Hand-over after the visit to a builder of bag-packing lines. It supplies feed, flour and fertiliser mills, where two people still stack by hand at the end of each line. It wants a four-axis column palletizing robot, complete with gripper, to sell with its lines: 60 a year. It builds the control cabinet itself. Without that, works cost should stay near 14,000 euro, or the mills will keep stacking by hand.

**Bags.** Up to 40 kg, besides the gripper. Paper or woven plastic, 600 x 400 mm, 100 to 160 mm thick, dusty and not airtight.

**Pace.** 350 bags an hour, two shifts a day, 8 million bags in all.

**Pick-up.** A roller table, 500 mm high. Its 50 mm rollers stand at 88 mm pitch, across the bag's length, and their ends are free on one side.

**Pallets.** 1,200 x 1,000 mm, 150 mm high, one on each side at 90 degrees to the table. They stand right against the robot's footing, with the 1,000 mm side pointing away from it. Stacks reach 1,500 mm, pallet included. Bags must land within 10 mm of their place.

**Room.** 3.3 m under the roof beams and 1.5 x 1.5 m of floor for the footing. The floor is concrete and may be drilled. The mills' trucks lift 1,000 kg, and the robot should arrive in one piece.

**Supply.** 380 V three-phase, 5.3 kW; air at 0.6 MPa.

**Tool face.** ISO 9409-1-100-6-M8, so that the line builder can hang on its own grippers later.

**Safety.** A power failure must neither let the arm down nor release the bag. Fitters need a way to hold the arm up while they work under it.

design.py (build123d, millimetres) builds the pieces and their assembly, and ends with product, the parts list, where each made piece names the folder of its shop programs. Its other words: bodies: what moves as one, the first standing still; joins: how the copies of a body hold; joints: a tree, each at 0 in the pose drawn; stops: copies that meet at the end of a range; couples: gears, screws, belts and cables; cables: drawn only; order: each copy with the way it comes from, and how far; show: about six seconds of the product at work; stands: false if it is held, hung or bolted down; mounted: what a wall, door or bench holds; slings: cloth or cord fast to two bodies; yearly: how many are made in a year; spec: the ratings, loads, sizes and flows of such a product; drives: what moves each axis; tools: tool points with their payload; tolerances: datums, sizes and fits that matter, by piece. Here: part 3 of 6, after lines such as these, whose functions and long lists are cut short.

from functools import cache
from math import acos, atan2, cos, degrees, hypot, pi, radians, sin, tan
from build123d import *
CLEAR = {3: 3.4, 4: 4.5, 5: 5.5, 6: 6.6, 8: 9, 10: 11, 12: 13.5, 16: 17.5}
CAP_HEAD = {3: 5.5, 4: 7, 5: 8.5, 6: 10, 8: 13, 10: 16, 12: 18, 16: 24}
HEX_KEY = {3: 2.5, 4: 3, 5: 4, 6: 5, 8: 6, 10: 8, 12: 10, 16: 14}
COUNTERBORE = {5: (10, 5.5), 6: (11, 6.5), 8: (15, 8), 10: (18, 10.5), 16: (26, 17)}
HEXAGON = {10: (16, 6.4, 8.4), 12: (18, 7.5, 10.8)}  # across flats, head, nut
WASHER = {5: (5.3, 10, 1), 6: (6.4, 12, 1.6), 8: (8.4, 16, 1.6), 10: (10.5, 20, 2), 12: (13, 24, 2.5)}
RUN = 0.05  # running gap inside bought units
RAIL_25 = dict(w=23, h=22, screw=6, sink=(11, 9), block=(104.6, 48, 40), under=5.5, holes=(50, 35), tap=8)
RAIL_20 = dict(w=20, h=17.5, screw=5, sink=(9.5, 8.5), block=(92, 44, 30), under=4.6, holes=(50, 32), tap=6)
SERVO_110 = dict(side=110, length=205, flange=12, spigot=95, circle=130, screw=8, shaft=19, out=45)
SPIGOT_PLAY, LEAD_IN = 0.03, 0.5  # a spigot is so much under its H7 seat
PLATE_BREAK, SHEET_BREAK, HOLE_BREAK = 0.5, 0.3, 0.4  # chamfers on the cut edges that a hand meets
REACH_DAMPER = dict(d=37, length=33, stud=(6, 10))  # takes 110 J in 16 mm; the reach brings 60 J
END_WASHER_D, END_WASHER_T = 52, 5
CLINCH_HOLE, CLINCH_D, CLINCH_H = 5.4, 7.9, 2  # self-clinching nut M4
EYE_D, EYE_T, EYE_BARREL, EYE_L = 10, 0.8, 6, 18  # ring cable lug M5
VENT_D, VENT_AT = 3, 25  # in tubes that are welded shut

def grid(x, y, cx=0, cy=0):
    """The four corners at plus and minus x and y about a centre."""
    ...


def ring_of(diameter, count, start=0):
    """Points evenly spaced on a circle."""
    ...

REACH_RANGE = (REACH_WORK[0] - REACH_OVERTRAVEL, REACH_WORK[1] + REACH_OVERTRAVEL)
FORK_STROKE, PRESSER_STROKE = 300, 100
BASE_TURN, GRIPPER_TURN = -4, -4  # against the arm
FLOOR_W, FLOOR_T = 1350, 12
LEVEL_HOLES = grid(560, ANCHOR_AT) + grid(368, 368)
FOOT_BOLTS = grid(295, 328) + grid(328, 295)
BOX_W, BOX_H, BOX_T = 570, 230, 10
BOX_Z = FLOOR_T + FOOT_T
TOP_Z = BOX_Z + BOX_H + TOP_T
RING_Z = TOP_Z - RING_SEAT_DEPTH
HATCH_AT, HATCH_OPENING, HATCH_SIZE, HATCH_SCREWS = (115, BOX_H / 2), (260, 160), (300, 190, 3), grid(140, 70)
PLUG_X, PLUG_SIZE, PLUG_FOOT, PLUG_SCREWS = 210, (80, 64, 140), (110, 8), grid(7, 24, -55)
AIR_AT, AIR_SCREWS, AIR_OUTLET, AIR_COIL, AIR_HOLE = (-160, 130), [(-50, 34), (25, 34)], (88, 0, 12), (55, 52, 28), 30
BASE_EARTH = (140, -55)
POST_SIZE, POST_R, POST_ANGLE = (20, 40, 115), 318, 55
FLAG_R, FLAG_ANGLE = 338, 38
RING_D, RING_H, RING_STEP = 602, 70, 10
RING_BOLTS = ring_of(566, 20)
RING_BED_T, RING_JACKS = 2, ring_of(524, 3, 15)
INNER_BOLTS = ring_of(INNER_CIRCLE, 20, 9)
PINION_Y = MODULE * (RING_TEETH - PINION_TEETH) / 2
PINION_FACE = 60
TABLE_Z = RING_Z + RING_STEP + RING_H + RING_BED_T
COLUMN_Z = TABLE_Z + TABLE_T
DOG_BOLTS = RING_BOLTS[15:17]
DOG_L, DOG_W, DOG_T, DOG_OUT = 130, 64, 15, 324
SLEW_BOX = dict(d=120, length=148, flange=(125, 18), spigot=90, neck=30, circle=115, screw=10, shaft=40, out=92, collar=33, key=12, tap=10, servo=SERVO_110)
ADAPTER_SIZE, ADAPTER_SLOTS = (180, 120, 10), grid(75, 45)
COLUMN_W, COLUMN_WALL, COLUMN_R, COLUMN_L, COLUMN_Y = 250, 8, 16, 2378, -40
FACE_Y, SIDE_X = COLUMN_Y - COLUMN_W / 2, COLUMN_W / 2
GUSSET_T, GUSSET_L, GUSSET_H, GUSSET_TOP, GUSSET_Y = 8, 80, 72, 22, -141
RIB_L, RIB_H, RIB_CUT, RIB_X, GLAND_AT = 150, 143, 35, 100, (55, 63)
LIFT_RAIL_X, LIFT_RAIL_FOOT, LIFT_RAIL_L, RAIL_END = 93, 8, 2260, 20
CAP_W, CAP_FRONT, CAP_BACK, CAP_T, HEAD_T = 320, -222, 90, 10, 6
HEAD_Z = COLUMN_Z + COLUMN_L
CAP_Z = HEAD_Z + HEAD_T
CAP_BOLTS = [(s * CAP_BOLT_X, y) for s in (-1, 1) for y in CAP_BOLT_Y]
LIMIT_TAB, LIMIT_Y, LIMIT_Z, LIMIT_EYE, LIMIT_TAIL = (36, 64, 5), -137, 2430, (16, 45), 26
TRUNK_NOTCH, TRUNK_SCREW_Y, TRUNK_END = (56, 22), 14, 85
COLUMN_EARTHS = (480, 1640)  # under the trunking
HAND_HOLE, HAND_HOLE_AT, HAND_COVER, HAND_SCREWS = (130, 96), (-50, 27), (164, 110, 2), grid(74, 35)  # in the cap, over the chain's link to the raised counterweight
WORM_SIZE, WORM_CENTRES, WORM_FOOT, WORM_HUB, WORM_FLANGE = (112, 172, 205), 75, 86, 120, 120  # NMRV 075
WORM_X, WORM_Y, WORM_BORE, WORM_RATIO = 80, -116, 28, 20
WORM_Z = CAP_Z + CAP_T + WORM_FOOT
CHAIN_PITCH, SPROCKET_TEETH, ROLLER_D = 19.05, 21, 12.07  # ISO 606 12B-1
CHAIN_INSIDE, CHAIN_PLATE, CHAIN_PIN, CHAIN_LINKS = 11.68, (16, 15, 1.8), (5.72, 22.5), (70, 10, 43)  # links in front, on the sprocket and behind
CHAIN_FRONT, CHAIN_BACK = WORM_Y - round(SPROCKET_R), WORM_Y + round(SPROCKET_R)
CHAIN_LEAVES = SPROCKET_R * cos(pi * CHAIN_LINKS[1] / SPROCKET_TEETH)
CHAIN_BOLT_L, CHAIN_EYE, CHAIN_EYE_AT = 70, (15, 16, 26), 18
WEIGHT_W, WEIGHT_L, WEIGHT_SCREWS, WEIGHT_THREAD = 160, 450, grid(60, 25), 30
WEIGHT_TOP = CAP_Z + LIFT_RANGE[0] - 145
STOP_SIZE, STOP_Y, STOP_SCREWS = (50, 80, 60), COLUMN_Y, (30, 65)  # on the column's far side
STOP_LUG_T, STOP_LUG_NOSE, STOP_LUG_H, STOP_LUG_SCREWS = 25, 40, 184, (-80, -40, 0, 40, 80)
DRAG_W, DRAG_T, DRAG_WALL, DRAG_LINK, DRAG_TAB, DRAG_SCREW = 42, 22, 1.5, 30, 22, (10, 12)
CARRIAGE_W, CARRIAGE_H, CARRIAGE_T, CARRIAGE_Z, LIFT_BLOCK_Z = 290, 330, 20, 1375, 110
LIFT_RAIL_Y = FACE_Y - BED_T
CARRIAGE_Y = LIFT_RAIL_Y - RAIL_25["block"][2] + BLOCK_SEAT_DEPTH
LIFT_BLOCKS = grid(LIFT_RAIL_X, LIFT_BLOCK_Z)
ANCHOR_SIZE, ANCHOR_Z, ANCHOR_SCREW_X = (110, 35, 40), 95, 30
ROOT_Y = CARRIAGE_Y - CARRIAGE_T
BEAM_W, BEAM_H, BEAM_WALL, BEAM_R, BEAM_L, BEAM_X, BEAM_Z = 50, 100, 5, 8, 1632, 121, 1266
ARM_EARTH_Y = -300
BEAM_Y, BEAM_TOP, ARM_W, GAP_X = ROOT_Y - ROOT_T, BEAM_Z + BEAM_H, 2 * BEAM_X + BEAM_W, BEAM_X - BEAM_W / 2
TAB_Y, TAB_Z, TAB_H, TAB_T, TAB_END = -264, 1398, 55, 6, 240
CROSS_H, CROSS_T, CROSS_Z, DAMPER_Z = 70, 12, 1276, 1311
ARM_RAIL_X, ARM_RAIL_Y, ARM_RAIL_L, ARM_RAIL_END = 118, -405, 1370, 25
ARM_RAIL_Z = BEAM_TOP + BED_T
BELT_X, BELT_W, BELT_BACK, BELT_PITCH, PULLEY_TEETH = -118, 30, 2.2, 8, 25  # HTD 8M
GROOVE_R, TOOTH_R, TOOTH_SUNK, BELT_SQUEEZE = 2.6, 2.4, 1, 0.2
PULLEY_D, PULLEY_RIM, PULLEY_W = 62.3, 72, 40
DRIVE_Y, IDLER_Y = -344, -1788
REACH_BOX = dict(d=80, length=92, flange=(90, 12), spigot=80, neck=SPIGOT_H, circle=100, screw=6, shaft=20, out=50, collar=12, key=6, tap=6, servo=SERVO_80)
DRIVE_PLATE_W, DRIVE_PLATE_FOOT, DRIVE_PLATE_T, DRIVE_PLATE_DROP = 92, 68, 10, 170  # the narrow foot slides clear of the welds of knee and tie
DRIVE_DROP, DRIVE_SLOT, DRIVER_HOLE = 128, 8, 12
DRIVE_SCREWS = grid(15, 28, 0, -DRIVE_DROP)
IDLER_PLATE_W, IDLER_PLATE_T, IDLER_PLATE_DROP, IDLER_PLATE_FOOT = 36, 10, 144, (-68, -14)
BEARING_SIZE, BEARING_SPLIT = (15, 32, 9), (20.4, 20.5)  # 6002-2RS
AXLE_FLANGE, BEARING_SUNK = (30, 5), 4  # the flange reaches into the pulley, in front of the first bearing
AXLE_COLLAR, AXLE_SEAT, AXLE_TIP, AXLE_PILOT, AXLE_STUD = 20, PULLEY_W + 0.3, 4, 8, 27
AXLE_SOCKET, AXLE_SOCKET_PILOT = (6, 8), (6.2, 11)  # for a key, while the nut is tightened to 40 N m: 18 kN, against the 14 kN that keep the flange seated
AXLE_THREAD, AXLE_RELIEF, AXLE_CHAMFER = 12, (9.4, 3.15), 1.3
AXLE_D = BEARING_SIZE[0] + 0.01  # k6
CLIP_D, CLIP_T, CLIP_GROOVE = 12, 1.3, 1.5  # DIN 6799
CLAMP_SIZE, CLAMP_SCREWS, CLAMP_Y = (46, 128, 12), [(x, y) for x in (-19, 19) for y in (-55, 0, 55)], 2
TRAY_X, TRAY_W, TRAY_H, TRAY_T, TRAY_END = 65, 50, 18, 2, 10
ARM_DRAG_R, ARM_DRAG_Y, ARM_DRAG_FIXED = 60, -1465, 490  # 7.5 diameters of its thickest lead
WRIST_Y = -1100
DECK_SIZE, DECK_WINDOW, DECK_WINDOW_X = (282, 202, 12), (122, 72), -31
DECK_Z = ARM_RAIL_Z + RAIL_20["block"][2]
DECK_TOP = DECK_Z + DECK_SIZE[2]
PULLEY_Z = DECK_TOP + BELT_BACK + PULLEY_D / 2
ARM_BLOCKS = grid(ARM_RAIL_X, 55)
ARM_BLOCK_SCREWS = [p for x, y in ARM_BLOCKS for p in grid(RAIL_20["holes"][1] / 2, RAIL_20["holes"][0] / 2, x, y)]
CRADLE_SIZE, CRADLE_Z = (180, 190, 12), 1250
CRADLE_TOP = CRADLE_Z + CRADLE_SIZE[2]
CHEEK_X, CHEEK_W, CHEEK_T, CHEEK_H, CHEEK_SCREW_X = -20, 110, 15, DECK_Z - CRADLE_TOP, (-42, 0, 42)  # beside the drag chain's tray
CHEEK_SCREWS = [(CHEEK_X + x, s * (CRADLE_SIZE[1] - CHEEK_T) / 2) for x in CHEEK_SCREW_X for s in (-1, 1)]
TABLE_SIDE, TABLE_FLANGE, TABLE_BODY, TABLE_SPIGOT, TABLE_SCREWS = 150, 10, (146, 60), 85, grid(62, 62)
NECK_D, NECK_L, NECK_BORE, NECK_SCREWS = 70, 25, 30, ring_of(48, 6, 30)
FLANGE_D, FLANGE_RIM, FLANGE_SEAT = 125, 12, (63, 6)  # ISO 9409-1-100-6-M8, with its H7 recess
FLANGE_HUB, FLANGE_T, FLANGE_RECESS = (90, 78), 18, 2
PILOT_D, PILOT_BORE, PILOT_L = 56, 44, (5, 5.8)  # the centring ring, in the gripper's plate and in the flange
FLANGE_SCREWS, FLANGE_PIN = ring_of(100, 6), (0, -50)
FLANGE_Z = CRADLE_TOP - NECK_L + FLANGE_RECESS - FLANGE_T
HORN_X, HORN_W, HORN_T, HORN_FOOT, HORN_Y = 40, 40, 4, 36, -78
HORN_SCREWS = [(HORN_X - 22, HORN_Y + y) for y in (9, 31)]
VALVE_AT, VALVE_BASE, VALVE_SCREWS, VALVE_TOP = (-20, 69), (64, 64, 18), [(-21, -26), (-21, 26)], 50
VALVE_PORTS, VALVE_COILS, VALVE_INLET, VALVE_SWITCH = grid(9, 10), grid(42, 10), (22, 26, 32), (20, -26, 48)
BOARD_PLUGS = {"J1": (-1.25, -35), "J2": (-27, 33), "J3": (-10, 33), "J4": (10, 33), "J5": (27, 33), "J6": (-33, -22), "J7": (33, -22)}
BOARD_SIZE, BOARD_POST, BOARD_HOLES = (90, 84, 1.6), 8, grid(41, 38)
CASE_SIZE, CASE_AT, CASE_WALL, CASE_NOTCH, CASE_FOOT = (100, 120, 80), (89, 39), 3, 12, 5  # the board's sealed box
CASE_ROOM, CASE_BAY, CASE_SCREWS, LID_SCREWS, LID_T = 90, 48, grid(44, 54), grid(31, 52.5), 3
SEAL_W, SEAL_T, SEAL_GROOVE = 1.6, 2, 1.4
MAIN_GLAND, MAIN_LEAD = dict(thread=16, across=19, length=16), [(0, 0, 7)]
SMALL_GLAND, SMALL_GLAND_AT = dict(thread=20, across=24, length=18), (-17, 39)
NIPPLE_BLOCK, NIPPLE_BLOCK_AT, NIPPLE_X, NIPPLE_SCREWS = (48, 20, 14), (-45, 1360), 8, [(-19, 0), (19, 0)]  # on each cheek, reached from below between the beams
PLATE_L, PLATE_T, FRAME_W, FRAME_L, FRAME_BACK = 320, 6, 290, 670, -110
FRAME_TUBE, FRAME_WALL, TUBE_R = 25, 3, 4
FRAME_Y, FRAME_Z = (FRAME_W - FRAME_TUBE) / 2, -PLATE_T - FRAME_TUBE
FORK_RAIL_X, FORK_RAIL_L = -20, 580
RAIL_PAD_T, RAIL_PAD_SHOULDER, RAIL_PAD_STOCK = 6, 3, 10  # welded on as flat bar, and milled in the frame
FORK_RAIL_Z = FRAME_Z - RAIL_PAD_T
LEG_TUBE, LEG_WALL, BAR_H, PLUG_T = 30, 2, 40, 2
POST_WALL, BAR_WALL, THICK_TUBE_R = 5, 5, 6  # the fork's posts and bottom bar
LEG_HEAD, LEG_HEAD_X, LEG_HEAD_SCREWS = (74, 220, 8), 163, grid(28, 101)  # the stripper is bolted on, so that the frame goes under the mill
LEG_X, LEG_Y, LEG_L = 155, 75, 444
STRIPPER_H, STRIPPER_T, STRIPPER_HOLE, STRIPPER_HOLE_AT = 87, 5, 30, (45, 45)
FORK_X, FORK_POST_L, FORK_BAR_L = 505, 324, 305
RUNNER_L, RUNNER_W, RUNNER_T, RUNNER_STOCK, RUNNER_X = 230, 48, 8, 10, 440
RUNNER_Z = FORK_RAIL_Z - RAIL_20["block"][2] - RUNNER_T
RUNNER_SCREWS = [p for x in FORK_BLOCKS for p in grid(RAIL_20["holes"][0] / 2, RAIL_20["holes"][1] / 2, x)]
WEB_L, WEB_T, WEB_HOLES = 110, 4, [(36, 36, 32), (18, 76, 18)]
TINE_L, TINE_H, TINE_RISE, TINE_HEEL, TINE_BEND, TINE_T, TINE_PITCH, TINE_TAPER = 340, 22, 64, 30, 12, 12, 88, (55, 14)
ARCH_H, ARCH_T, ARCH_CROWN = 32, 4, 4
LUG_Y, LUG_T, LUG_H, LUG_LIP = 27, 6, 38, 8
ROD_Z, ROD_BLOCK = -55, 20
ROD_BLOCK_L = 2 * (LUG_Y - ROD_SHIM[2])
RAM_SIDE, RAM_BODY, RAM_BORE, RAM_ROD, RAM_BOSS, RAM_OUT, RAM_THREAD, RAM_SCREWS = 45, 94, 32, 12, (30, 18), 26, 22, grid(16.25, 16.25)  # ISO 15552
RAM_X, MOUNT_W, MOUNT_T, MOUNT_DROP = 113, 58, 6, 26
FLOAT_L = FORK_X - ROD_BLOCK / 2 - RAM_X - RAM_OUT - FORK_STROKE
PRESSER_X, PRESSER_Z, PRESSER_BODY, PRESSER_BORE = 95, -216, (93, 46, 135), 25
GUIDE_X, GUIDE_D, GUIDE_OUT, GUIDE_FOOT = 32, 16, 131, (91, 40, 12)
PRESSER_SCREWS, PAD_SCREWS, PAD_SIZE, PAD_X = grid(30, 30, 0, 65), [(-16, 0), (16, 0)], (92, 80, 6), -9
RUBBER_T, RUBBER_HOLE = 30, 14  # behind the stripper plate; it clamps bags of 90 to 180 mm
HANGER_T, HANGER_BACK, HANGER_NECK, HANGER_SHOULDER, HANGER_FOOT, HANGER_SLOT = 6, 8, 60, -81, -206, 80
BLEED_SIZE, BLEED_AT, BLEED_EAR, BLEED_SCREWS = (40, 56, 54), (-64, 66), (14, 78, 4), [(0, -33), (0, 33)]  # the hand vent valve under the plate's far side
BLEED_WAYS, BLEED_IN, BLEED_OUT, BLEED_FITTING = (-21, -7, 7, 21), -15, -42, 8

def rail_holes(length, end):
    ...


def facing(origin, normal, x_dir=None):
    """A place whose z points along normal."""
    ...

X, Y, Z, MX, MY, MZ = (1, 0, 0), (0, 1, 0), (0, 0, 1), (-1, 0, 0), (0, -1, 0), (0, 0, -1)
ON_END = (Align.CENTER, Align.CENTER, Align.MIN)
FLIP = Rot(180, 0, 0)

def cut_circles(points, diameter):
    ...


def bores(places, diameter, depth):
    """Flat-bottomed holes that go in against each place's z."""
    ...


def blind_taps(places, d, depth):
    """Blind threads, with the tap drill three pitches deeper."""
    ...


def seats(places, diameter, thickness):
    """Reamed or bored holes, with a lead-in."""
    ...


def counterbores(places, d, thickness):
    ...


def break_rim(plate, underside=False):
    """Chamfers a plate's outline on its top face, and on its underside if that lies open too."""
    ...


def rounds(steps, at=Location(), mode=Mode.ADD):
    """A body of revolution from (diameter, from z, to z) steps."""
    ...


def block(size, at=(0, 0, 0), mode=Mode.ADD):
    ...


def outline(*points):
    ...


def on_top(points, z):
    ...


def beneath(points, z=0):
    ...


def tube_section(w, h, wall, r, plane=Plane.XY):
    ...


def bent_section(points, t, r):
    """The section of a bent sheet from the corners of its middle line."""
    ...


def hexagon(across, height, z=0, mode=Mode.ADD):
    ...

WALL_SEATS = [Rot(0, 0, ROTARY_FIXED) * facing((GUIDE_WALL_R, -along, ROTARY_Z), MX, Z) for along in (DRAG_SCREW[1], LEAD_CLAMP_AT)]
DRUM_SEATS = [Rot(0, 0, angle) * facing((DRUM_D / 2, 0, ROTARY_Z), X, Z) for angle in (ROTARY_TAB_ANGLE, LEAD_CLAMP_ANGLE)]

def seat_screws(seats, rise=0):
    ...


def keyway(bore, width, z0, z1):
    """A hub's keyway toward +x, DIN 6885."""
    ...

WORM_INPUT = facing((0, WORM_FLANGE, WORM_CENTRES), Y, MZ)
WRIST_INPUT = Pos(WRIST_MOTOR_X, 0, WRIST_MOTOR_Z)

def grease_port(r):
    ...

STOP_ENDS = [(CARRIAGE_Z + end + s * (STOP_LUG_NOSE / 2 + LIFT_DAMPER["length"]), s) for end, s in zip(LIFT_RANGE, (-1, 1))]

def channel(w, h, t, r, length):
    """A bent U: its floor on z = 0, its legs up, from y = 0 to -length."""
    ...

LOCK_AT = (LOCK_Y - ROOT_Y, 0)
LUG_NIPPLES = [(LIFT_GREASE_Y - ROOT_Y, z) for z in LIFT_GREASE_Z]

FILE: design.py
# ================================================================ reach drive
def make_drive_plate():
    """About the pulley's axis; its slots let the jack screw tighten the belt."""
    with BuildPart() as p:
        with BuildSketch() as s:
            Rectangle(DRIVE_PLATE_W, DRIVE_PLATE_W)
            Rectangle(DRIVE_PLATE_FOOT, DRIVE_PLATE_DROP, align=(Align.CENTER, Align.MAX))
            fillet(s.vertices(), 5)
            cut_circles(ring_of(REACH_BOX["circle"], 4, 45), CLEAR[6])
            with Locations(*DRIVE_SCREWS):
                SlotCenterToCenter(DRIVE_SLOT, CLEAR[10], mode=Mode.SUBTRACT)
        extrude(amount=DRIVE_PLATE_T)
        seats([Pos(0, 0, DRIVE_PLATE_T)], REACH_BOX["spigot"], DRIVE_PLATE_T)
    return p.part


def make_idler_plate():
    """About the idler's axis; its foot is welded to the beam beyond the outer tie."""
    r, (far, near), edge = IDLER_PLATE_W / 2, IDLER_PLATE_FOOT, BEAM_TOP - PULLEY_Z
    with BuildPart() as p:
        with BuildSketch():
            Circle(r)
            outline((-r, 0), (far, edge), (far, -IDLER_PLATE_DROP), (near, -IDLER_PLATE_DROP), (near, edge - 10), (r, edge + 30), (r, 0))
        extrude(amount=IDLER_PLATE_T)
        seats(beneath([(0, 0)]), BEARING_SIZE[0], IDLER_PLATE_T)
    return p.part


def toothed_wheel():
    with BuildSketch() as s:
        Circle(PULLEY_D / 2)
        with PolarLocations(PULLEY_D / 2 - TOOTH_SUNK, PULLEY_TEETH):
            Circle(GROOVE_R, mode=Mode.SUBTRACT)
    return s.sketch


def make_drive_pulley():
    teeth = toothed_wheel()
    with BuildPart() as p:
        extrude(teeth, amount=PULLEY_W)
        rounds([(PULLEY_RIM, 0, 4), (PULLEY_RIM, PULLEY_W - 4, PULLEY_W)])
        rounds([(REACH_BOX["shaft"], 0, PULLEY_W)], mode=Mode.SUBTRACT)
        keyway(REACH_BOX["shaft"], REACH_BOX["key"], 0, PULLEY_W)
        bores([facing((0, PULLEY_D / 2, PULLEY_W / 2), Y)], 6, PULLEY_D / 2)
    return p.part


def make_idler_pulley():
    teeth, (_, outer, w) = toothed_wheel(), BEARING_SIZE
    with BuildPart() as p:
        extrude(teeth, amount=PULLEY_W)
        rounds([(PULLEY_RIM, 0, 4), (PULLEY_RIM, PULLEY_W - 4, PULLEY_W)])
        rounds([(outer - 4, 0, PULLEY_W), (outer - 0.02, 0, w + BEARING_SUNK), (outer - 0.02, PULLEY_W - w, PULLEY_W)], mode=Mode.SUBTRACT)
    return p.part


AXLE_STAND = -GAP_X - BELT_X - PULLEY_W / 2


def make_idler_axle():
    """The flange's seat on the idler plate is z = 0."""
    d, end, (root, relief), (flange, t) = BEARING_SIZE[0], AXLE_STAND + AXLE_SEAT, AXLE_RELIEF, AXLE_FLANGE
    shoulder, tip, (key, deep) = AXLE_STAND + BEARING_SUNK, end + AXLE_TIP, AXLE_SOCKET
    with BuildPart() as p:
        rounds([(AXLE_THREAD, -AXLE_STUD, -AXLE_PILOT - relief), (root, -AXLE_PILOT - relief, -AXLE_PILOT), (d - SPIGOT_PLAY, -AXLE_PILOT, 0), (flange, 0, t), (AXLE_COLLAR, t, shoulder),
                (AXLE_D, shoulder, end), (CLIP_D, end, end + CLIP_GROOVE), (d - SPIGOT_PLAY, end + CLIP_GROOVE, tip)])
        ends = p.edges().filter_by(GeomType.CIRCLE).group_by(Axis.Z)
        chamfer(ends[0], AXLE_CHAMFER)
        chamfer(ends[-1], LEAD_IN)
        bores([Pos(0, 0, tip)], *AXLE_SOCKET_PILOT)
        hexagon(key, deep, tip - deep, Mode.SUBTRACT)
    return p.part


def make_clip():
    with BuildPart() as p:
        with BuildSketch():
            Circle(11.5)
            Circle(CLIP_D / 2, mode=Mode.SUBTRACT)
            Rectangle(12, 0.85 * CLIP_D, align=(Align.MIN, Align.CENTER), mode=Mode.SUBTRACT)
        extrude(amount=CLIP_T)
    return p.part


def make_belt():
    """A cut length whose two ends meet under the trolley's clamp; it is drawn as one loop"""
    half, r, round_end = (DRIVE_Y - IDLER_Y) / 2, PULLEY_D / 2 - TOOTH_SUNK, PULLEY_TEETH // 4
    first = half - BELT_PITCH * (round_end + 1 - PULLEY_TEETH / 4)
    teeth = [(first - BELT_PITCH * k, s * r) for k in range(round(2 * first / BELT_PITCH) + 1) for s in (-1, 1)]
    teeth += [(s * (half + x), y) for x, y in ring_of(2 * r, PULLEY_TEETH) if x > 0 for s in (-1, 1)]
    with BuildPart() as p:
        with BuildSketch():
            SlotCenterToCenter(2 * half, PULLEY_D + 2 * BELT_BACK)
            SlotCenterToCenter(2 * half, PULLEY_D, mode=Mode.SUBTRACT)
            with Locations(*teeth):
                Circle(TOOTH_R)
        extrude(amount=BELT_W / 2, both=True)
    return p.part


def make_belt_clamp():
    """Eight grooves hold each end of the belt, and squeeze its back against the deck."""
    with BuildPart() as p:
        block(CLAMP_SIZE)
        block((BELT_W + 0.4, CLAMP_SIZE[1], BELT_BACK - BELT_SQUEEZE), mode=Mode.SUBTRACT)
        with BuildSketch(Plane.YZ):
            with Locations((0, BELT_BACK + TOOTH_SUNK)), GridLocations(BELT_PITCH, 0, CLAMP_SIZE[1] // BELT_PITCH, 1):
                Circle(GROOVE_R)
        extrude(amount=BELT_W / 2 + 0.2, both=True, mode=Mode.SUBTRACT)
        bores(on_top(CLAMP_SCREWS, CLAMP_SIZE[2]), CLEAR[4], CLAMP_SIZE[2])
    return p.part


CHEEK_END = CRADLE_SIZE[1] / 2 + REACH_DAMPER["length"]
INNER_TIE_Y, OUTER_TIE_Y = WRIST_Y - REACH_RANGE[0] + CHEEK_END + CROSS_T, WRIST_Y - REACH_RANGE[1] - CHEEK_END

TRAY_Y, TRAY_Z, TRAY_L = INNER_TIE_Y - CROSS_T / 2 + TRAY_END, CROSS_Z + CROSS_H, INNER_TIE_Y - OUTER_TIE_Y + 2 * TRAY_END
TRAY_SCREWS = [TRAY_END, TRAY_L - TRAY_END]
ARM_DRAG_Z = TRAY_Z + TRAY_T + DRAG_T / 2 + ARM_DRAG_R
HORN_TOP = ARM_DRAG_Z + ARM_DRAG_R - DRAG_T / 2


def make_chain_tray():
    blank = channel(TRAY_W, TRAY_H, TRAY_T, TRAY_T, TRAY_L)
    with BuildPart() as p:
        add(blank)
        bores(on_top([(0, -y) for y in TRAY_SCREWS], TRAY_T), CLEAR[5], TRAY_T)
        bores(on_top([(s * DRAG_SCREW[0], ARM_DRAG_Y + ARM_DRAG_FIXED + DRAG_SCREW[1] - TRAY_Y) for s in (-1, 1)], TRAY_T), CLINCH_HOLE, TRAY_T)
    return p.part


# ================================================================ trolley and wrist
DECK_TAPS = {5: HORN_SCREWS,
             4: [(BELT_X + x, CLAMP_Y + y) for x, y in CLAMP_SCREWS] + [(VALVE_AT[0] + x, VALVE_AT[1] + y) for x, y in VALVE_SCREWS]
             + [(CASE_AT[0] + x, CASE_AT[1] + y) for x, y in CASE_SCREWS]}


def make_trolley_deck():
    t = DECK_SIZE[2]
    with BuildPart() as p:
        with BuildSketch():
            RectangleRounded(*DECK_SIZE[:2], 5)
            with Locations((DECK_WINDOW_X, 0)):
                RectangleRounded(*DECK_WINDOW, 6, mode=Mode.SUBTRACT)
            for d, points in DECK_TAPS.items():
                cut_circles(points, d)
        extrude(amount=t)
        counterbores(on_top(ARM_BLOCK_SCREWS, t), 5, t)
        counterbores(on_top(CHEEK_SCREWS, t), 6, t)
    return p.part


def make_trolley_cheek():
    with BuildPart() as p:
        block((CHEEK_W, CHEEK_H, CHEEK_T))
        blind_taps([facing((x, s * CHEEK_H / 2, CHEEK_T / 2), (0, s, 0)) for x in CHEEK_SCREW_X for s in (-1, 1)], 6, 17)
        bores(on_top([(NIPPLE_BLOCK_AT[0] + x - CHEEK_X, NIPPLE_BLOCK_AT[1] + y - CRADLE_TOP - CHEEK_H / 2) for x, y in NIPPLE_SCREWS], CHEEK_T), 4, CHEEK_T)
    return p.part


def make_wrist_plate():
    t = CRADLE_SIZE[2]
    with BuildPart() as p:
        with BuildSketch():
            RectangleRounded(*CRADLE_SIZE[:2], 5)
            cut_circles(TABLE_SCREWS, 8)
        extrude(amount=t)
        seats([Pos(0, 0, t)], TABLE_SPIGOT, t)
        counterbores(beneath(CHEEK_SCREWS), 6, t)
    return p.part


def make_chain_horn():
    """A Z that carries the arm drag chain's moving end; its foot lies on z = 0."""
    t, h, tip = HORN_T, HORN_TOP - DECK_TOP, TRAY_X + DRAG_W / 2 - HORN_X
    section = Plane.XZ * bent_section([(-HORN_FOOT, t / 2), (-t / 2, t / 2), (-t / 2, h - t / 2), (tip, h - t / 2)], t, t)
    with BuildPart() as p:
        extrude(section, amount=HORN_W, dir=Y)
        bores(on_top([(x - HORN_X, y - HORN_Y) for x, y in HORN_SCREWS], t), CLEAR[5], t)
        bores(on_top([(TRAY_X - HORN_X + s * DRAG_SCREW[0], DRAG_SCREW[1]) for s in (-1, 1)], h), 4, t)
    return p.part


def make_tool_flange():
    """The face that the gripper bears on is z = 0."""
    d, depth = FLANGE_SEAT
    with BuildPart() as p:
        rounds([(FLANGE_D, 0, FLANGE_RIM)])
        chamfer(p.edges().filter_by(GeomType.CIRCLE), LEAD_IN)
        with Locations((0, 0, FLANGE_RIM)):
            Cone(FLANGE_HUB[0] / 2, FLANGE_HUB[1] / 2, FLANGE_T - FLANGE_RIM, align=ON_END)
        seats([FLIP], d, depth)
        seats([Pos(0, 0, depth) * FLIP], NECK_BORE, FLANGE_T)
        seats([Pos(0, 0, FLANGE_T)], NECK_D, FLANGE_RECESS)
        counterbores(beneath(NECK_SCREWS, depth), 6, FLANGE_T)
        bores(beneath(FLANGE_SCREWS), 8, FLANGE_RIM)
        seats(beneath([FLANGE_PIN]), 8, FLANGE_RIM)
    return p.part


def make_centring_ring():
    """The gripper's spigot; its shoulder lies on the gripper's plate, z = 0."""
    with BuildPart() as p:
        rounds([(PILOT_D - SPIGOT_PLAY, -PILOT_L[0], 0), (FLANGE_SEAT[0] - SPIGOT_PLAY, 0, PILOT_L[1])])
        ends = p.edges().filter_by(GeomType.CIRCLE).group_by(Axis.Z)
        chamfer(ends[0] + ends[-1], LEAD_IN)
        rounds([(PILOT_BORE, -PILOT_L[0], PILOT_L[1])], mode=Mode.SUBTRACT)
    return p.part


def make_valve_block():
    base = VALVE_BASE[2]
    with BuildPart() as p:
        block(VALVE_BASE)
        for y in (-10, 10):
            block((VALVE_BASE[0], 18, VALVE_TOP - base - 8), (0, y, base))
        for x, y in VALVE_COILS:
            block((24, 16, VALVE_TOP - base - 8), (x, y, base + 2))
        for x, y in VALVE_PORTS:
            rounds([(11, VALVE_TOP - 8, VALVE_TOP)], Pos(x, y))
        for x, y, top in (VALVE_INLET, VALVE_SWITCH):
            rounds([(11, base, top)], Pos(x, y))
        bores(on_top(VALVE_SCREWS, base), CLEAR[4], base)
    return p.part


MAIN_GLAND_SEAT = facing((BOARD_PLUGS["J1"][0], -CASE_SIZE[1] / 2, ARM_DRAG_Z + ARM_DRAG_R - DECK_TOP), MY, X)  # level with the drag chain's end
SMALL_GLAND_SEAT = facing((-CASE_SIZE[0] / 2, *SMALL_GLAND_AT), MX, MY)


def case_plan():
    with BuildSketch() as s:
        RectangleRounded(*CASE_SIZE[:2], 4)
        with Locations(*grid(CASE_SIZE[0] / 2, CASE_SIZE[1] / 2)):  # the screws into the deck stand outside the seal
            RectangleRounded(2 * CASE_NOTCH, 2 * CASE_NOTCH, 5, mode=Mode.SUBTRACT)
    return s.sketch


def case_room(more=0):
    with BuildSketch() as s:
        RectangleRounded(CASE_SIZE[0] - 2 * (CASE_WALL - more), CASE_ROOM + 2 * more, 3 + more)
        RectangleRounded(CASE_BAY + 2 * more, CASE_SIZE[1] - 2 * (CASE_WALL - more), 3 + more)
    return s.sketch


def seal_plan():
    outer, inner = case_room((CASE_WALL + SEAL_W) / 2), case_room((CASE_WALL - SEAL_W) / 2)
    with BuildSketch() as s:
        add(outer)
        add(inner, mode=Mode.SUBTRACT)
    return s.sketch


def make_junction_box():
    plan, room, h = case_plan(), Pos(0, 0, CASE_WALL) * case_room(), CASE_SIZE[2]
    with BuildPart() as p:
        with BuildSketch():
            RectangleRounded(*CASE_SIZE[:2], 4)
        extrude(amount=CASE_FOOT)
        extrude(plan, amount=h)
        extrude(room, amount=h, mode=Mode.SUBTRACT)
        with Locations(*on_top(BOARD_HOLES, CASE_WALL)):
            Cylinder(3.5, BOARD_POST, align=ON_END)
        bores(on_top(BOARD_HOLES, CASE_WALL + BOARD_POST), 3, BOARD_POST)
        bores(on_top(CASE_SCREWS, CASE_FOOT), CLEAR[4], CASE_FOOT)
        bores(on_top(LID_SCREWS, h), 4, 12)
        for seat, gland in ((MAIN_GLAND_SEAT, MAIN_GLAND), (SMALL_GLAND_SEAT, SMALL_GLAND)):
            bores([seat], gland["thread"], CASE_WALL)
    return p.part


def make_junction_box_lid():
    plan, groove = case_plan(), seal_plan()
    with BuildPart() as p:
        extrude(plan, amount=LID_T)
        extrude(groove, amount=SEAL_GROOVE, mode=Mode.SUBTRACT)
        bores(on_top(LID_SCREWS, LID_T), CLEAR[4], LID_T)
    return p.part


def make_junction_box_seal():
    """Lies in the lid's groove; the box's rim, z = 0, squeezes it."""
    plan = Pos(0, 0, SEAL_GROOVE - SEAL_T) * seal_plan()
    with BuildPart() as p:
        extrude(plan, amount=SEAL_T)
    return p.part


def box_gland(g, leads):
    """With its sealing insert, which has a hole for each lead, drawn as one piece"""
    with BuildPart() as p:
        rounds([(g["thread"], -CASE_WALL - 1, 0), (g["across"] - 2, 0, g["length"])])
        hexagon(g["across"], 4)
        hexagon(g["across"] - 1, 7, 6)
        for x, y, lead in leads:
            bores([Pos(x, y, g["length"])], lead, 2 * g["length"])
    return p.part


def make_junction_board():
    with BuildPart() as p:
        with BuildSketch():
            Rectangle(*BOARD_SIZE[:2])
            cut_circles(BOARD_HOLES, 3.2)
        extrude(amount=BOARD_SIZE[2])
    return p.part


# ================================================================ gripper
def make_gripper_plate():
    with BuildPart() as p:
        with BuildSketch():
            with Locations((FRAME_BACK + PLATE_L / 2, 0)):
                RectangleRounded(PLATE_L, FRAME_W, 4)
            cut_circles(FLANGE_SCREWS, CLEAR[8])
            with Locations((LEG_HEAD_X, 0)):
                cut_circles(LEG_HEAD_SCREWS, 6)
            with Locations(BLEED_AT):
                cut_circles(BLEED_SCREWS, 5)
        extrude(amount=PLATE_T)
        break_rim(p, underside=True)
        seats([Pos(0, 0, PLATE_T)], PILOT_D, PLATE_T)
        seats(on_top([FLANGE_PIN], PLATE_T), 8, PLATE_T)
    return p.part


def tube(w, h, wall, length, vented=False, r=TUBE_R):
    section = tube_section(w, h, wall, r)
    with BuildPart() as p:
        extrude(section, amount=length)
        if vented:
            bores([facing((-w / 2, 0, VENT_AT), MX)], VENT_D, wall)
    return p.part


def make_frame_side():
    blank = tube(FRAME_TUBE, FRAME_TUBE, FRAME_WALL, FRAME_L)
    with BuildPart() as p:
        add(blank)
        bores([facing((0, -FRAME_TUBE / 2, FORK_RAIL_X - FRAME_BACK + x), MY) for x in rail_holes(FORK_RAIL_L, RAIL_END)], CLEAR[6], FRAME_WALL)
    return p.part


def make_rail_pad():
    """Its seat is z = 0, from the rail's end at x = 0; the rail is pushed against the shoulder at +y."""
    shoulder = (FRAME_TUBE - RAIL_20["w"]) / 2
    with BuildPart() as p:
        block((FORK_RAIL_L, FRAME_TUBE, RAIL_PAD_T), (FORK_RAIL_L / 2, 0, -RAIL_PAD_T))
        block((FORK_RAIL_L, shoulder, RAIL_PAD_SHOULDER), (FORK_RAIL_L / 2, (FRAME_TUBE - shoulder) / 2, 0))
        bores(on_top([(x, 0) for x in rail_holes(FORK_RAIL_L, RAIL_END)], 0), 5, RAIL_PAD_T)
    return p.part


def make_frame_end():
    return tube(FRAME_TUBE, FRAME_TUBE, FRAME_WALL, FRAME_W - 2 * FRAME_TUBE, vented=True)


def make_stripper_head():
    with BuildPart() as p:
        with BuildSketch():
            RectangleRounded(*LEG_HEAD[:2], 4)
            cut_circles(LEG_HEAD_SCREWS, CLEAR[6])
        extrude(amount=LEG_HEAD[2])
    return p.part


def make_stripper_leg():
    """Its lower end, z = 0, lies open, and both its edges are broken."""
    blank = tube(LEG_TUBE, LEG_TUBE, LEG_WALL, LEG_L)
    with BuildPart() as p:
        add(blank)
        chamfer(p.faces().sort_by(Axis.Z)[0].edges(), PLATE_BREAK)
    return p.part


def make_fork_post():
    return tube(LEG_TUBE, LEG_TUBE, POST_WALL, FORK_POST_L, vented=True, r=THICK_TUBE_R)


def make_fork_top_bar():
    return tube(LEG_TUBE, BAR_H, LEG_WALL, 2 * FRAME_Y - LEG_TUBE, vented=True)


def make_fork_bottom_bar():
    """With bag and presser at 1.3 g, the welds of tines and posts on it see 55 MPa at their toes: more than ten million bags."""
    return tube(LEG_TUBE, BAR_H, BAR_WALL, FORK_BAR_L, r=THICK_TUBE_R)


def tube_plug(w, h, wall, r):
    """Its ribs, 0.5 over the bore, are drawn pressed flat"""
    with BuildPart() as p:
        with BuildSketch():
            RectangleRounded(w, h, r)
        extrude(amount=PLUG_T)
        with BuildSketch():
            RectangleRounded(w - 2 * wall, h - 2 * wall, r - wall)
            Rectangle(w - 2 * wall - 4, h - 2 * wall - 4, mode=Mode.SUBTRACT)
        extrude(amount=-10)
    return p.part


def make_stripper_plate():
    x, y = STRIPPER_HOLE_AT
    with BuildPart() as p:
        with BuildSketch():
            RectangleRounded(2 * LEG_Y + LEG_TUBE - 10, STRIPPER_H, 4, align=(Align.CENTER, Align.MIN))
            cut_circles([(-x, y), (x, y)], STRIPPER_HOLE)
            cut_circles([(-x, y - STRIPPER_HOLE + 4), (x, y - STRIPPER_HOLE + 4)], 8)
        extrude(amount=STRIPPER_T)
    return p.part


def make_ram_mount():
    """About the fork cylinder's axis."""
    with BuildPart() as p:
        with BuildSketch():
            with Locations((0, -MOUNT_DROP)):
                Rectangle(MOUNT_W, MOUNT_DROP - ROD_Z - PLATE_T, align=(Align.CENTER, Align.MIN))
            cut_circles([(0, 0)], RAM_BOSS[0] + 0.5)
            cut_circles(RAM_SCREWS, CLEAR[6])
        extrude(amount=MOUNT_T)
    return p.part


def make_presser_hanger():
    front, slot_z = LEG_X - LEG_TUBE / 2 - 2, PRESSER_Z + PRESSER_SCREWS[0][1] + 30
    with BuildPart() as p:
        with BuildSketch():
            outline((HANGER_NECK, -PLATE_T), (RAM_X, -PLATE_T), (RAM_X, HANGER_SHOULDER - 1), (front, HANGER_SHOULDER - 1), (front, HANGER_FOOT),
                    (HANGER_BACK + 12, HANGER_FOOT), (HANGER_BACK, HANGER_FOOT + 14), (HANGER_BACK, HANGER_SHOULDER - 12), (HANGER_NECK, HANGER_SHOULDER))
            with Locations(*[(x, slot_z) for x in (HANGER_BACK + 14, PRESSER_X - 30, PRESSER_X + 30)]):
                SlotOverall(HANGER_SLOT, CLEAR[6], rotation=90, mode=Mode.SUBTRACT)
        extrude(amount=HANGER_T)
    return p.part


def make_fork_runner():
    with BuildPart() as p:
        with BuildSketch():
            RectangleRounded(RUNNER_L, RUNNER_W, 4)
            cut_circles(RUNNER_SCREWS, CLEAR[5])
        extrude(amount=RUNNER_T)
        break_rim(p)
    return p.part


def make_fork_web():
    with BuildPart() as p:
        with BuildSketch():
            outline((0, 0), (WEB_L, 0), (WEB_L, 6), (8, WEB_L + 4), (0, WEB_L + 4))
            for x, y, d in WEB_HOLES:
                cut_circles([(x, y)], d)
        extrude(amount=WEB_T)
    return p.part


def make_tine():
    """From its heel toward -x; the tip is bevelled from below."""
    run, rise = TINE_TAPER
    with BuildPart() as p:
        with BuildSketch() as s:
            outline((0, 0), (0, TINE_RISE), (-TINE_HEEL, TINE_RISE), (-TINE_HEEL, TINE_H), (-TINE_L, TINE_H), (-TINE_L, rise), (run - TINE_L, 0))
            fillet([v for v in s.vertices() if v.X > -TINE_HEEL - 1 and v.Y < TINE_H + 1], TINE_BEND)
            fillet(s.vertices().group_by(Axis.X)[0], 3)
        extrude(amount=TINE_T)
        break_rim(p, underside=True)
    return p.part


def make_tine_arch():
    half = (TINE_PITCH - TINE_T) / 2
    with BuildPart() as p:
        with BuildSketch():
            with BuildLine():
                Polyline((4 - half, -ARCH_H), (-half, -ARCH_H), (-half, 0), (half, 0), (half, -ARCH_H), (half - 4, -ARCH_H))
                ThreePointArc((half - 4, -ARCH_H), (0, -ARCH_CROWN), (4 - half, -ARCH_H))
            make_face()
        extrude(amount=ARCH_T)
    return p.part


def make_rod_lug():
    """About the middle of the top bar's upper face, which it wraps."""
    half = LEG_TUBE / 2
    with BuildPart() as p:
        with BuildSketch() as s:
            outline((-half, 0), (half, 0), (half, 4 - BAR_H), (half + LUG_LIP, 4 - BAR_H), (half + LUG_LIP, LUG_H), (-half, LUG_H))
            fillet(s.vertices().group_by(Axis.Y)[-1], 12)
            cut_circles([(0, ROD_Z - RUNNER_Z)], CLEAR[8])
        extrude(amount=LUG_T)
    return p.part


def make_rod_block():
    with BuildPart() as p:
        Box(ROD_BLOCK, ROD_BLOCK_L, ROD_BLOCK)
        bores([facing((ROD_BLOCK / 2, 0, 0), X)], 10.5, ROD_BLOCK)
        blind_taps([facing((0, s * ROD_BLOCK_L / 2, 0), (0, s, 0)) for s in (-1, 1)], 8, 12)
    return p.part


RAM_L = RAM_BODY + FORK_STROKE
RAM_CAP = 34
RAM_PISTON = RAM_BODY - 2 * RAM_CAP
RAM_PORTS = [((0, -RAM_SIDE / 2 - 18, 14 - RAM_L), Z), ((RAM_SIDE / 2 + 18, 0, -14), MZ)]
REED_L = 24
RAM_REEDS = [(RAM_SIDE / 2, 0, z) for z in (-RAM_CAP - RAM_PISTON, RAM_CAP - RAM_L + 1)]  # over the piston at each end


def elbow(root, tip, way):
    """A push-in elbow with a flow control screw."""
    stem = Vector(tip) - Vector(root)
    rounds([(12, -3, stem.length + 7), (6, 0, stem.length + 20)], facing(root, stem))
    rounds([(10, 0, 16)], facing(tip, way))


def make_fork_cylinder():
    """The front face is z = 0; with its two elbows and two reed switches."""
    with BuildPart() as p:
        with BuildSketch():
            RectangleRounded(RAM_SIDE - 3, RAM_SIDE - 3, 8)
        extrude(amount=-RAM_L)
        for z in (0, RAM_CAP - RAM_L):
            with BuildSketch(Plane.XY.offset(z)):
                RectangleRounded(RAM_SIDE, RAM_SIDE, 3)
            extrude(amount=-RAM_CAP)
        rounds([(RAM_BOSS[0], 0, RAM_BOSS[1])])
        for tip, way in RAM_PORTS:
            elbow(Vector(tip) - Vector(tip[0], tip[1], 0).normalized() * 18, tip, way)
        for at in RAM_REEDS:
            block((8, 6, REED_L), at)
        rounds([(RAM_BORE + 2 * RUN, RAM_CAP - RAM_L, -RAM_CAP), (RAM_ROD + 2 * RUN, -RAM_CAP, RAM_BOSS[1])], mode=Mode.SUBTRACT)
        bores(on_top(RAM_SCREWS, 0), 6, 16)
    return p.part


def make_fork_rod():
    """Run out."""
    tip = RAM_OUT + FORK_STROKE
    with BuildPart() as p:
        rounds([(RAM_BORE, -RAM_CAP - RAM_PISTON, -RAM_CAP), (RAM_ROD, -RAM_CAP, tip), (10, tip, tip + RAM_THREAD)])
    return p.part


def make_floating_joint():
    """Its ball, which takes up 1 mm and 5 degrees, is not drawn"""
    with BuildPart() as p:
        hexagon(17, 18)
        rounds([(21, 18, FLOAT_L - 8), (10, FLOAT_L, FLOAT_L + ROD_BLOCK + 11)])
        hexagon(17, 8, FLOAT_L - 8)
        rounds([(10, 0, RAM_THREAD + 2)], mode=Mode.SUBTRACT)
    return p.part


PRESSER_PORTS = [(0, PRESSER_BODY[1] / 2 + 18, z) for z in (PRESSER_BODY[2] - 15, 15)]
PRESSER_REEDS = [(30, PRESSER_BODY[1] / 2, 108), (38, PRESSER_BODY[1] / 2, 8)]  # over the piston when it is up, and when it has met no bag
PRESSER_HEAD, PRESSER_PISTON = 12, 15


def make_presser_cylinder():
    """The lower face is z = 0; with its two elbows and two reed switches."""
    w, t, h = PRESSER_BODY
    with BuildPart() as p:
        block(PRESSER_BODY)
        chamfer(p.edges().filter_by(Axis.Z), 3)
        for s in (-1, 1):  # the extrusion's switch grooves
            block((6, 4, h), (w / 2, s * t / 6, 0), Mode.SUBTRACT)
        for x, y, z in PRESSER_PORTS:
            elbow((x, t / 2, z), (x, y, z), MX)
        for at in PRESSER_REEDS:
            block((6, 8, REED_L), at)
        rounds([(PRESSER_BORE + 2 * RUN, PRESSER_HEAD, PRESSER_HEAD + PRESSER_PISTON + PRESSER_STROKE), (12 + 2 * RUN, 0, PRESSER_HEAD)], mode=Mode.SUBTRACT)
        bores(beneath([(-GUIDE_X, 0), (GUIDE_X, 0)]), GUIDE_D + 2 * RUN, h)
        bores([facing((x, -t / 2, z), MY) for x, z in PRESSER_SCREWS], 6, 12)
    return p.part


def make_presser_rods():
    """Run out."""
    with BuildPart() as p:
        block(GUIDE_FOOT, (0, 0, -GUIDE_OUT - GUIDE_FOOT[2]))
        rounds([(12, -GUIDE_OUT, PRESSER_HEAD), (PRESSER_BORE, PRESSER_HEAD, PRESSER_HEAD + PRESSER_PISTON)])
        for x in (-GUIDE_X, GUIDE_X):
            rounds([(GUIDE_D, -GUIDE_OUT, PRESSER_BODY[2] - PRESSER_STROKE - 2)], Pos(x, 0))
        bores(beneath(PAD_SCREWS, -GUIDE_OUT - GUIDE_FOOT[2]), 6, GUIDE_FOOT[2])
    return p.part


def bleed_port(k, z):
    return BLEED_SIZE[0] / 2 + BLEED_FITTING, BLEED_WAYS[k], z


def make_vent_valve():
    """Hangs from z = 0. The four cylinder lines pass through it, and its button lets the air out of all of them."""
    w, _, h = BLEED_SIZE
    with BuildPart() as p:
        block(BLEED_SIZE, (0, 0, -h))
        block(BLEED_EAR, (0, 0, -BLEED_EAR[2]))
        for y in BLEED_WAYS:
            for z in (BLEED_IN, BLEED_OUT):
                rounds([(11, 0, BLEED_FITTING)], facing((w / 2, y, z), X))
        bores(on_top(BLEED_SCREWS, 0), CLEAR[5], BLEED_EAR[2])
    return p.part


def make_vent_button():
    with BuildPart() as p:
        rounds([(16, 0, 8), (26, 8, 16)])
        fillet(p.edges().sort_by(Axis.Z)[-1], 4)
    return p.part


def pad_outline():
    """About the cylinder's axis; it passes behind the stripper plate."""
    with Locations((PAD_X, 0)):
        RectangleRounded(*PAD_SIZE[:2], 12)


def make_presser_plate():
    with BuildPart() as p:
        with BuildSketch():
            pad_outline()
        extrude(amount=PAD_SIZE[2])
        with Locations(*beneath(PAD_SCREWS)):
            CounterSinkHole(CLEAR[6] / 2, 6.72, counter_sink_angle=90)
    return p.part


def make_presser_pad():
    with BuildPart() as p:
        with BuildSketch():
            pad_outline()
            cut_circles(PAD_SCREWS, RUBBER_HOLE)
        extrude(amount=-RUBBER_T)
    return p.part


# ================================================================ standard fasteners
@cache
def fastener(name):
    standard, size = name.split()
    d, length = (float(v) for v in (size.lstrip("M") + "x0").split("x")[:2])
    with BuildPart() as p:
        if standard == "ISO4762":
            rounds([(d, -length, 0), (CAP_HEAD[d], 0, d)])
            hexagon(HEX_KEY[d], 0.55 * d, 0.45 * d, Mode.SUBTRACT)
        elif standard == "ISO7380":
            rounds([(d, -length, 0), (1.9 * d, 0, 0.15 * d)])
            with Locations((0, 0, 0.15 * d)):
                Cone(0.95 * d, 0.45 * d, 0.4 * d, align=ON_END)
            hexagon(0.6 * d, 0.3 * d, 0.25 * d, Mode.SUBTRACT)
        elif standard == "ISO10642":
            rounds([(d, -length, 0)])
            with Locations((0, 0, -0.62 * d)):
                Cone(d / 2, 1.12 * d, 0.62 * d, align=ON_END)
            hexagon(0.6 * d, 0.4 * d, -0.4 * d, Mode.SUBTRACT)
        elif standard == "ISO4017":
            rounds([(d, -length, 0)])
            hexagon(*HEXAGON[d][:2])
        elif standard == "ISO4026":
            rounds([(d, -length, 0)])
            hexagon(d / 2, d / 2, -d / 2, Mode.SUBTRACT)
        elif standard == "ISO4032":
            hexagon(HEXAGON[d][0], HEXAGON[d][2])
            rounds([(d, 0, HEXAGON[d][2])], mode=Mode.SUBTRACT)
        elif standard == "CLINCH":
            rounds([(CLINCH_D, 0, CLINCH_H), (CLINCH_HOLE, -0.9, 0)])
            rounds([(d, -0.9, CLINCH_H)], mode=Mode.SUBTRACT)
        elif standard == "ISO7089":
            rounds([(WASHER[d][1], 0, WASHER[d][2])])
            rounds([(WASHER[d][0], 0, WASHER[d][2])], mode=Mode.SUBTRACT)
        else:
            rounds([(d, 0, length)])
            chamfer(p.edges().filter_by(GeomType.CIRCLE), d / 10)
    return p.part


# ================================================================ where each copy stands
BASE = Rot(0, 0, BASE_TURN)
WALL_PLACES = [BASE * Rot(0, 0, 90 * k) * facing((0, BOX_T - BOX_W / 2, BOX_Z), MY, X) for k in range(4)]
AIR, HATCH = (WALL_PLACES[3] * Pos(*at, BOX_T) for at in (AIR_AT, HATCH_AT))
CONNECTOR_AT = BASE * Pos(PLUG_X, 0, BOX_Z)
TURNTABLE = Pos(0, 0, TABLE_Z)
ADAPTER = Pos(0, PINION_Y, COLUMN_Z)
SLEW_CASE = ADAPTER * Pos(0, 0, ADAPTER_SIZE[2])
SLEW_MOTOR = SLEW_CASE * Pos(0, 0, SLEW_BOX["length"])
PINION = SLEW_CASE * Pos(0, 0, -SLEW_BOX["collar"] - PINION_FACE) * Rot(0, 0, 90)
SLEW_SWITCH = BASE * Rot(0, 0, FLAG_ANGLE) * facing((FLAG_R, 0, TOP_Z), X, Y)
POST = BASE * Rot(0, 0, POST_ANGLE) * facing((POST_R - POST_SIZE[0] / 2, 0, TOP_Z), X, Y)
LIMIT = facing((SIDE_X, LIMIT_Y, LIMIT_Z), MY, X)
RIBS = [facing((x, COLUMN_Y + COLUMN_W / 2, COLUMN_Z), X, Y) for x in (-RIB_X - GUSSET_T, RIB_X)]
LIFT_RAILS = [facing((s * LIFT_RAIL_X, LIFT_RAIL_Y, COLUMN_Z + LIFT_RAIL_FOOT + LIFT_RAIL_L * (s < 0)), MY, (0, 0, s)) for s in (-1, 1)]
LIFT_GUIDES = [facing((x, LIFT_RAIL_Y, CARRIAGE_Z + z), MY, (0, 0, -z)) for x, z in LIFT_BLOCKS]
STOPS = [facing((-SIDE_X, STOP_Y, z), MX, (0, -s, 0)) for z, s in STOP_ENDS]
STOP_LUG = facing((-CARRIAGE_W / 2 - STOP_LUG_T, ROOT_Y, CARRIAGE_Z), X, Y)
LOCK = STOP_LUG * Pos(*LOCK_AT) * FLIP
CAP = Pos(0, 0, CAP_Z)
HAND = CAP * Pos(*HAND_HOLE_AT, CAP_T)
WORM = Pos(WORM_X, WORM_Y, WORM_Z)
LIFT_MOTOR = WORM * WORM_INPUT
LIFT_SHAFT = facing((WORM_X + WORM_HUB / 2, WORM_Y, WORM_Z), MX, Z)
KEEPER = facing((WORM_X - WORM_SIZE[0] / 2, WORM_Y, WORM_Z), MX, Z)
WEIGHT = Pos(0, CHAIN_BACK, WEIGHT_TOP - WEIGHT_L)
SHOE_SEATS = [WEIGHT * place for place in on_top(WEIGHT_SCREWS, WEIGHT_L) + beneath(WEIGHT_SCREWS)]
CARRIAGE = facing((0, CARRIAGE_Y, CARRIAGE_Z), MY, X)
ROOT = CARRIAGE * Pos(0, 0, CARRIAGE_T)
ANCHOR_TOP = CARRIAGE_Z + ANCHOR_Z + ANCHOR_SIZE[2] / 2
CHAIN_BOLTS = [Pos(0, y, WORM_Z + CHAIN_LEAVES - CHAIN_PITCH * links - CHAIN_EYE_AT) for y, links in ((CHAIN_FRONT, CHAIN_LINKS[0]), (CHAIN_BACK, CHAIN_LINKS[2]))]
TAB = facing((0, TAB_Y, TAB_Z), MY, X)
ARM_RAILS = [facing((s * ARM_RAIL_X, ARM_RAIL_Y - ARM_RAIL_L * (s < 0), ARM_RAIL_Z), Z, (0, -s, 0)) for s in (-1, 1)]
ARM_GUIDES = [facing((x, WRIST_Y + y, ARM_RAIL_Z), Z, (0, y, 0)) for x, y in ARM_BLOCKS]
LIFT_ELBOWS = [facing((guide * grease_port(RAIL_25)).position, (0, 0, -z), MX) for guide, (_, z) in zip(LIFT_GUIDES, LIFT_BLOCKS)]
ARM_ELBOWS = [facing((guide * grease_port(RAIL_20)).position, (0, y, 0), (-x, 0, 0)) for guide, (x, y) in zip(ARM_GUIDES, ARM_BLOCKS)]
LUG_UNIONS = [STOP_LUG * place for place in on_top(LUG_NIPPLES, STOP_LUG_T)]

NIPPLE_BLOCKS = [facing((NIPPLE_BLOCK_AT[0], WRIST_Y + s * CRADLE_SIZE[1] / 2, NIPPLE_BLOCK_AT[1]), (0, s, 0), (-s, 0, 0)) for s in (-1, 1)]
INNER_TIE, OUTER_TIE = (facing((0, y, CROSS_Z), MY, X) for y in (INNER_TIE_Y, OUTER_TIE_Y))
DRIVE = facing((-GAP_X, DRIVE_Y, PULLEY_Z), X, Y)
REACH_CASE = DRIVE * Pos(0, 0, DRIVE_PLATE_T)
REACH_MOTOR = REACH_CASE * Pos(0, 0, REACH_BOX["length"]) * Rot(0, 0, 90)
PULLEY = facing((BELT_X - PULLEY_W / 2, DRIVE_Y, PULLEY_Z), X, Y)
AXLE = facing((-GAP_X, IDLER_Y, PULLEY_Z), MX, Y)
BEARINGS = [AXLE * Pos(0, 0, AXLE_STAND + z) for z in (BEARING_SUNK, PULLEY_W - BEARING_SIZE[2])]
TRAY = Pos(TRAY_X, TRAY_Y, TRAY_Z)
DECK = Pos(0, WRIST_Y, DECK_Z)
CRADLE = Pos(0, WRIST_Y, CRADLE_Z)
WRIST_CASE = Pos(0, WRIST_Y, CRADLE_TOP)
WRIST_MOTOR = WRIST_CASE * WRIST_INPUT * Rot(0, 0, -90)
WRIST_OUTPUT = WRIST_CASE * Rot(0, 0, GRIPPER_TURN)
UNION = WRIST_CASE * Pos(0, 0, TABLE_BODY[1])
CLAMP = Pos(BELT_X, WRIST_Y + CLAMP_Y, DECK_TOP)
VALVES = Pos(VALVE_AT[0], WRIST_Y + VALVE_AT[1], DECK_TOP)
CASE = Pos(CASE_AT[0], WRIST_Y + CASE_AT[1], DECK_TOP)
LID = CASE * Pos(0, 0, CASE_SIZE[2])
BOARD = CASE * Pos(0, 0, CASE_WALL + BOARD_POST)
GRIP = Pos(0, WRIST_Y, FLANGE_Z) * Rot(0, 0, GRIPPER_TURN)
FRAME_MID = FRAME_Z + FRAME_TUBE / 2
FORK_RAILS = [GRIP * facing((FORK_RAIL_X + FORK_RAIL_L * (s < 0), s * FRAME_Y, FORK_RAIL_Z), MZ, (s, 0, 0)) for s in (-1, 1)]
STRIPPER = GRIP * Pos(LEG_HEAD_X, 0, -PLATE_T - LEG_HEAD[2])
BLEED = GRIP * Pos(*BLEED_AT, -PLATE_T)
RUNNERS = [GRIP * Pos(RUNNER_X, s * FRAME_Y, RUNNER_Z) for s in (-1, 1)]
RAM = GRIP * facing((RAM_X, 0, ROD_Z), X, Y)
PRESSER = GRIP * Pos(PRESSER_X, 0, PRESSER_Z)
PAD = PRESSER * Pos(0, 0, -GUIDE_OUT - GUIDE_FOOT[2] - PAD_SIZE[2])
HEEL_X = FORK_X + TINE_HEEL / 2
EARTHS = [BASE * Pos(*BASE_EARTH, BOX_Z), *(facing((SIDE_X, TRUNK_SCREW_Y, z), X, way) for z, way in zip(COLUMN_EARTHS, (MZ, Z))), facing((BEAM_X, ARM_EARTH_Y, BEAM_TOP), Z, Y)]
ARM_DRAG_END = (TRAY_X, ARM_DRAG_Y + ARM_DRAG_FIXED + DRAG_SCREW[1])

SLEW_PLUGS = [(135, 30, (0, 1, -0.5)), (185, 24, (0, 1, -0.6))]
LIFT_PLUGS = [(80, 28, (0, -1, -0.8)), (150, 26, (0.4, -1, -0.8))]
REACH_PLUGS = [(96, 16, (0, -1, 0))]
WRIST_PLUGS = [(104, 16, (0, 1, 0))]


def within(frame, places):
    return [frame * place for place in places]


def servo_screws(s, frame):
    return within(frame, on_top(ring_of(s["circle"], 4, 45), s["flange"]))


def rail_screws(r, frames, length, end):
    return [frame * Pos(x, 0, r["h"] - r["sink"][1]) for frame in frames for x in rail_holes(length, end)]


def drag_screws(at, normal, across):
    return [facing(Vector(at) + Vector(across) * s * DRAG_SCREW[0], normal) for s in (-1, 1)]


# name: (standard, body, places). All are set with medium thread lock, but for the earth screws and the junction box's, whose polycarbonate it would crack; those that most need it are named so.
FIXINGS = {
    "Foot bolt": ("ISO4017 M10x25", "base", within(BASE, on_top(FOOT_BOLTS, BOX_Z))),
    "Levelling bolt": ("ISO4017 M12x25", "base", within(BASE, on_top(LEVEL_HOLES[::4], 25))),
    "Levelling nut": ("ISO4032 M12", "base", within(BASE, on_top(LEVEL_HOLES[::4], FLOOR_T))),
    "Connector screw": ("ISO4762 M5x20", "base", within(CONNECTOR_AT, on_top(PLUG_SCREWS, PLUG_FOOT[1]))),
    "Hatch screw": ("ISO7380 M6x12", "base", within(HATCH, on_top(HATCH_SCREWS, HATCH_SIZE[2]))),
    "Air unit screw": ("ISO7380 M6x12", "base", within(AIR, on_top(AIR_SCREWS, 3))),
    "Base earth screw": ("ISO7380 M5x8", "base", [EARTHS[0] * Pos(0, 0, EYE_T)]),
    "Rotary chain fixed screw": ("ISO7380 M4x8", "base", within(BASE, seat_screws(WALL_SEATS[:1], DRAG_WALL))),
    "Wall clamp screw": ("ISO4762 M4x30", "base", within(BASE, seat_screws(WALL_SEATS[1:], DRAG_T))),
    "Rotary chain moving screw": ("ISO7380 M4x8", "column", within(BASE, seat_screws(DRUM_SEATS[:1], DRAG_WALL))),
    "Drum clamp screw": ("ISO4762 M4x30", "column", within(BASE, seat_screws(DRUM_SEATS[1:], DRAG_T))),
    "Column earth washer": ("ISO7089 M5", "column", [place * Pos(0, 0, EYE_T) for place in EARTHS[1:3]]),
    "Column earth screw": ("ISO7380 M5x8", "column", [place * Pos(0, 0, EYE_T + WASHER[5][2]) for place in EARTHS[1:3]]),
    "Arm earth screw": ("ISO7380 M5x8", "arm", [EARTHS[3] * Pos(0, 0, EYE_T)]),
    "Inner ring screw": ("ISO4762 M16x70", "base", within(BASE, on_top(INNER_BOLTS, RING_Z + RING_H - COUNTERBORE[16][1]))),
    "Plumbing set screw": ("ISO4026 M8x16", "column", on_top(RING_JACKS, TABLE_Z - RING_BED_T + 16)),
    "Turntable screw": ("ISO4762 M16x40", "column", on_top([p for p in RING_BOLTS if p not in DOG_BOLTS], COLUMN_Z)),
    "Dog screw": ("ISO4762 M16x55", "column", on_top(DOG_BOLTS, COLUMN_Z + DOG_T)),
    "Slew reducer screw": ("ISO4762 M10x25", "column", within(ADAPTER, beneath(ring_of(SLEW_BOX["circle"], 4, 45)))),
    "Adapter washer": ("ISO7089 M10", "column", within(ADAPTER, on_top(ADAPTER_SLOTS, ADAPTER_SIZE[2]))),
    "Adapter screw": ("ISO4762 M10x25", "column", within(ADAPTER, on_top(ADAPTER_SLOTS, ADAPTER_SIZE[2] + WASHER[10][2]))),
    "Slew servo screw": ("ISO4762 M8x25", "column", servo_screws(SERVO_110, SLEW_MOTOR)),
    "Pinion screw, thread lock": ("ISO4762 M10x25", "slew pinion", [PINION * Pos(0, 0, -END_WASHER_T) * FLIP]),
    "Lift rail screw": ("ISO4762 M6x25", "column", rail_screws(RAIL_25, LIFT_RAILS, LIFT_RAIL_L, RAIL_END)),
    "Stop block screw": ("ISO4762 M10x60", "column", [s * Pos(0, y, STOP_SIZE[2] - COUNTERBORE[10][1]) for s in STOPS for y in STOP_SCREWS]),
    "Stop lug screw": ("ISO4762 M8x40", "arm", within(STOP_LUG, beneath([(CARRIAGE_T / 2, y) for y in STOP_LUG_SCREWS]))),
    "Cap bolt": ("ISO4017 M10x30", "column", within(CAP, on_top(CAP_BOLTS, CAP_T))),
    "Cap nut": ("ISO4032 M10", "column", beneath(CAP_BOLTS, HEAD_Z)),
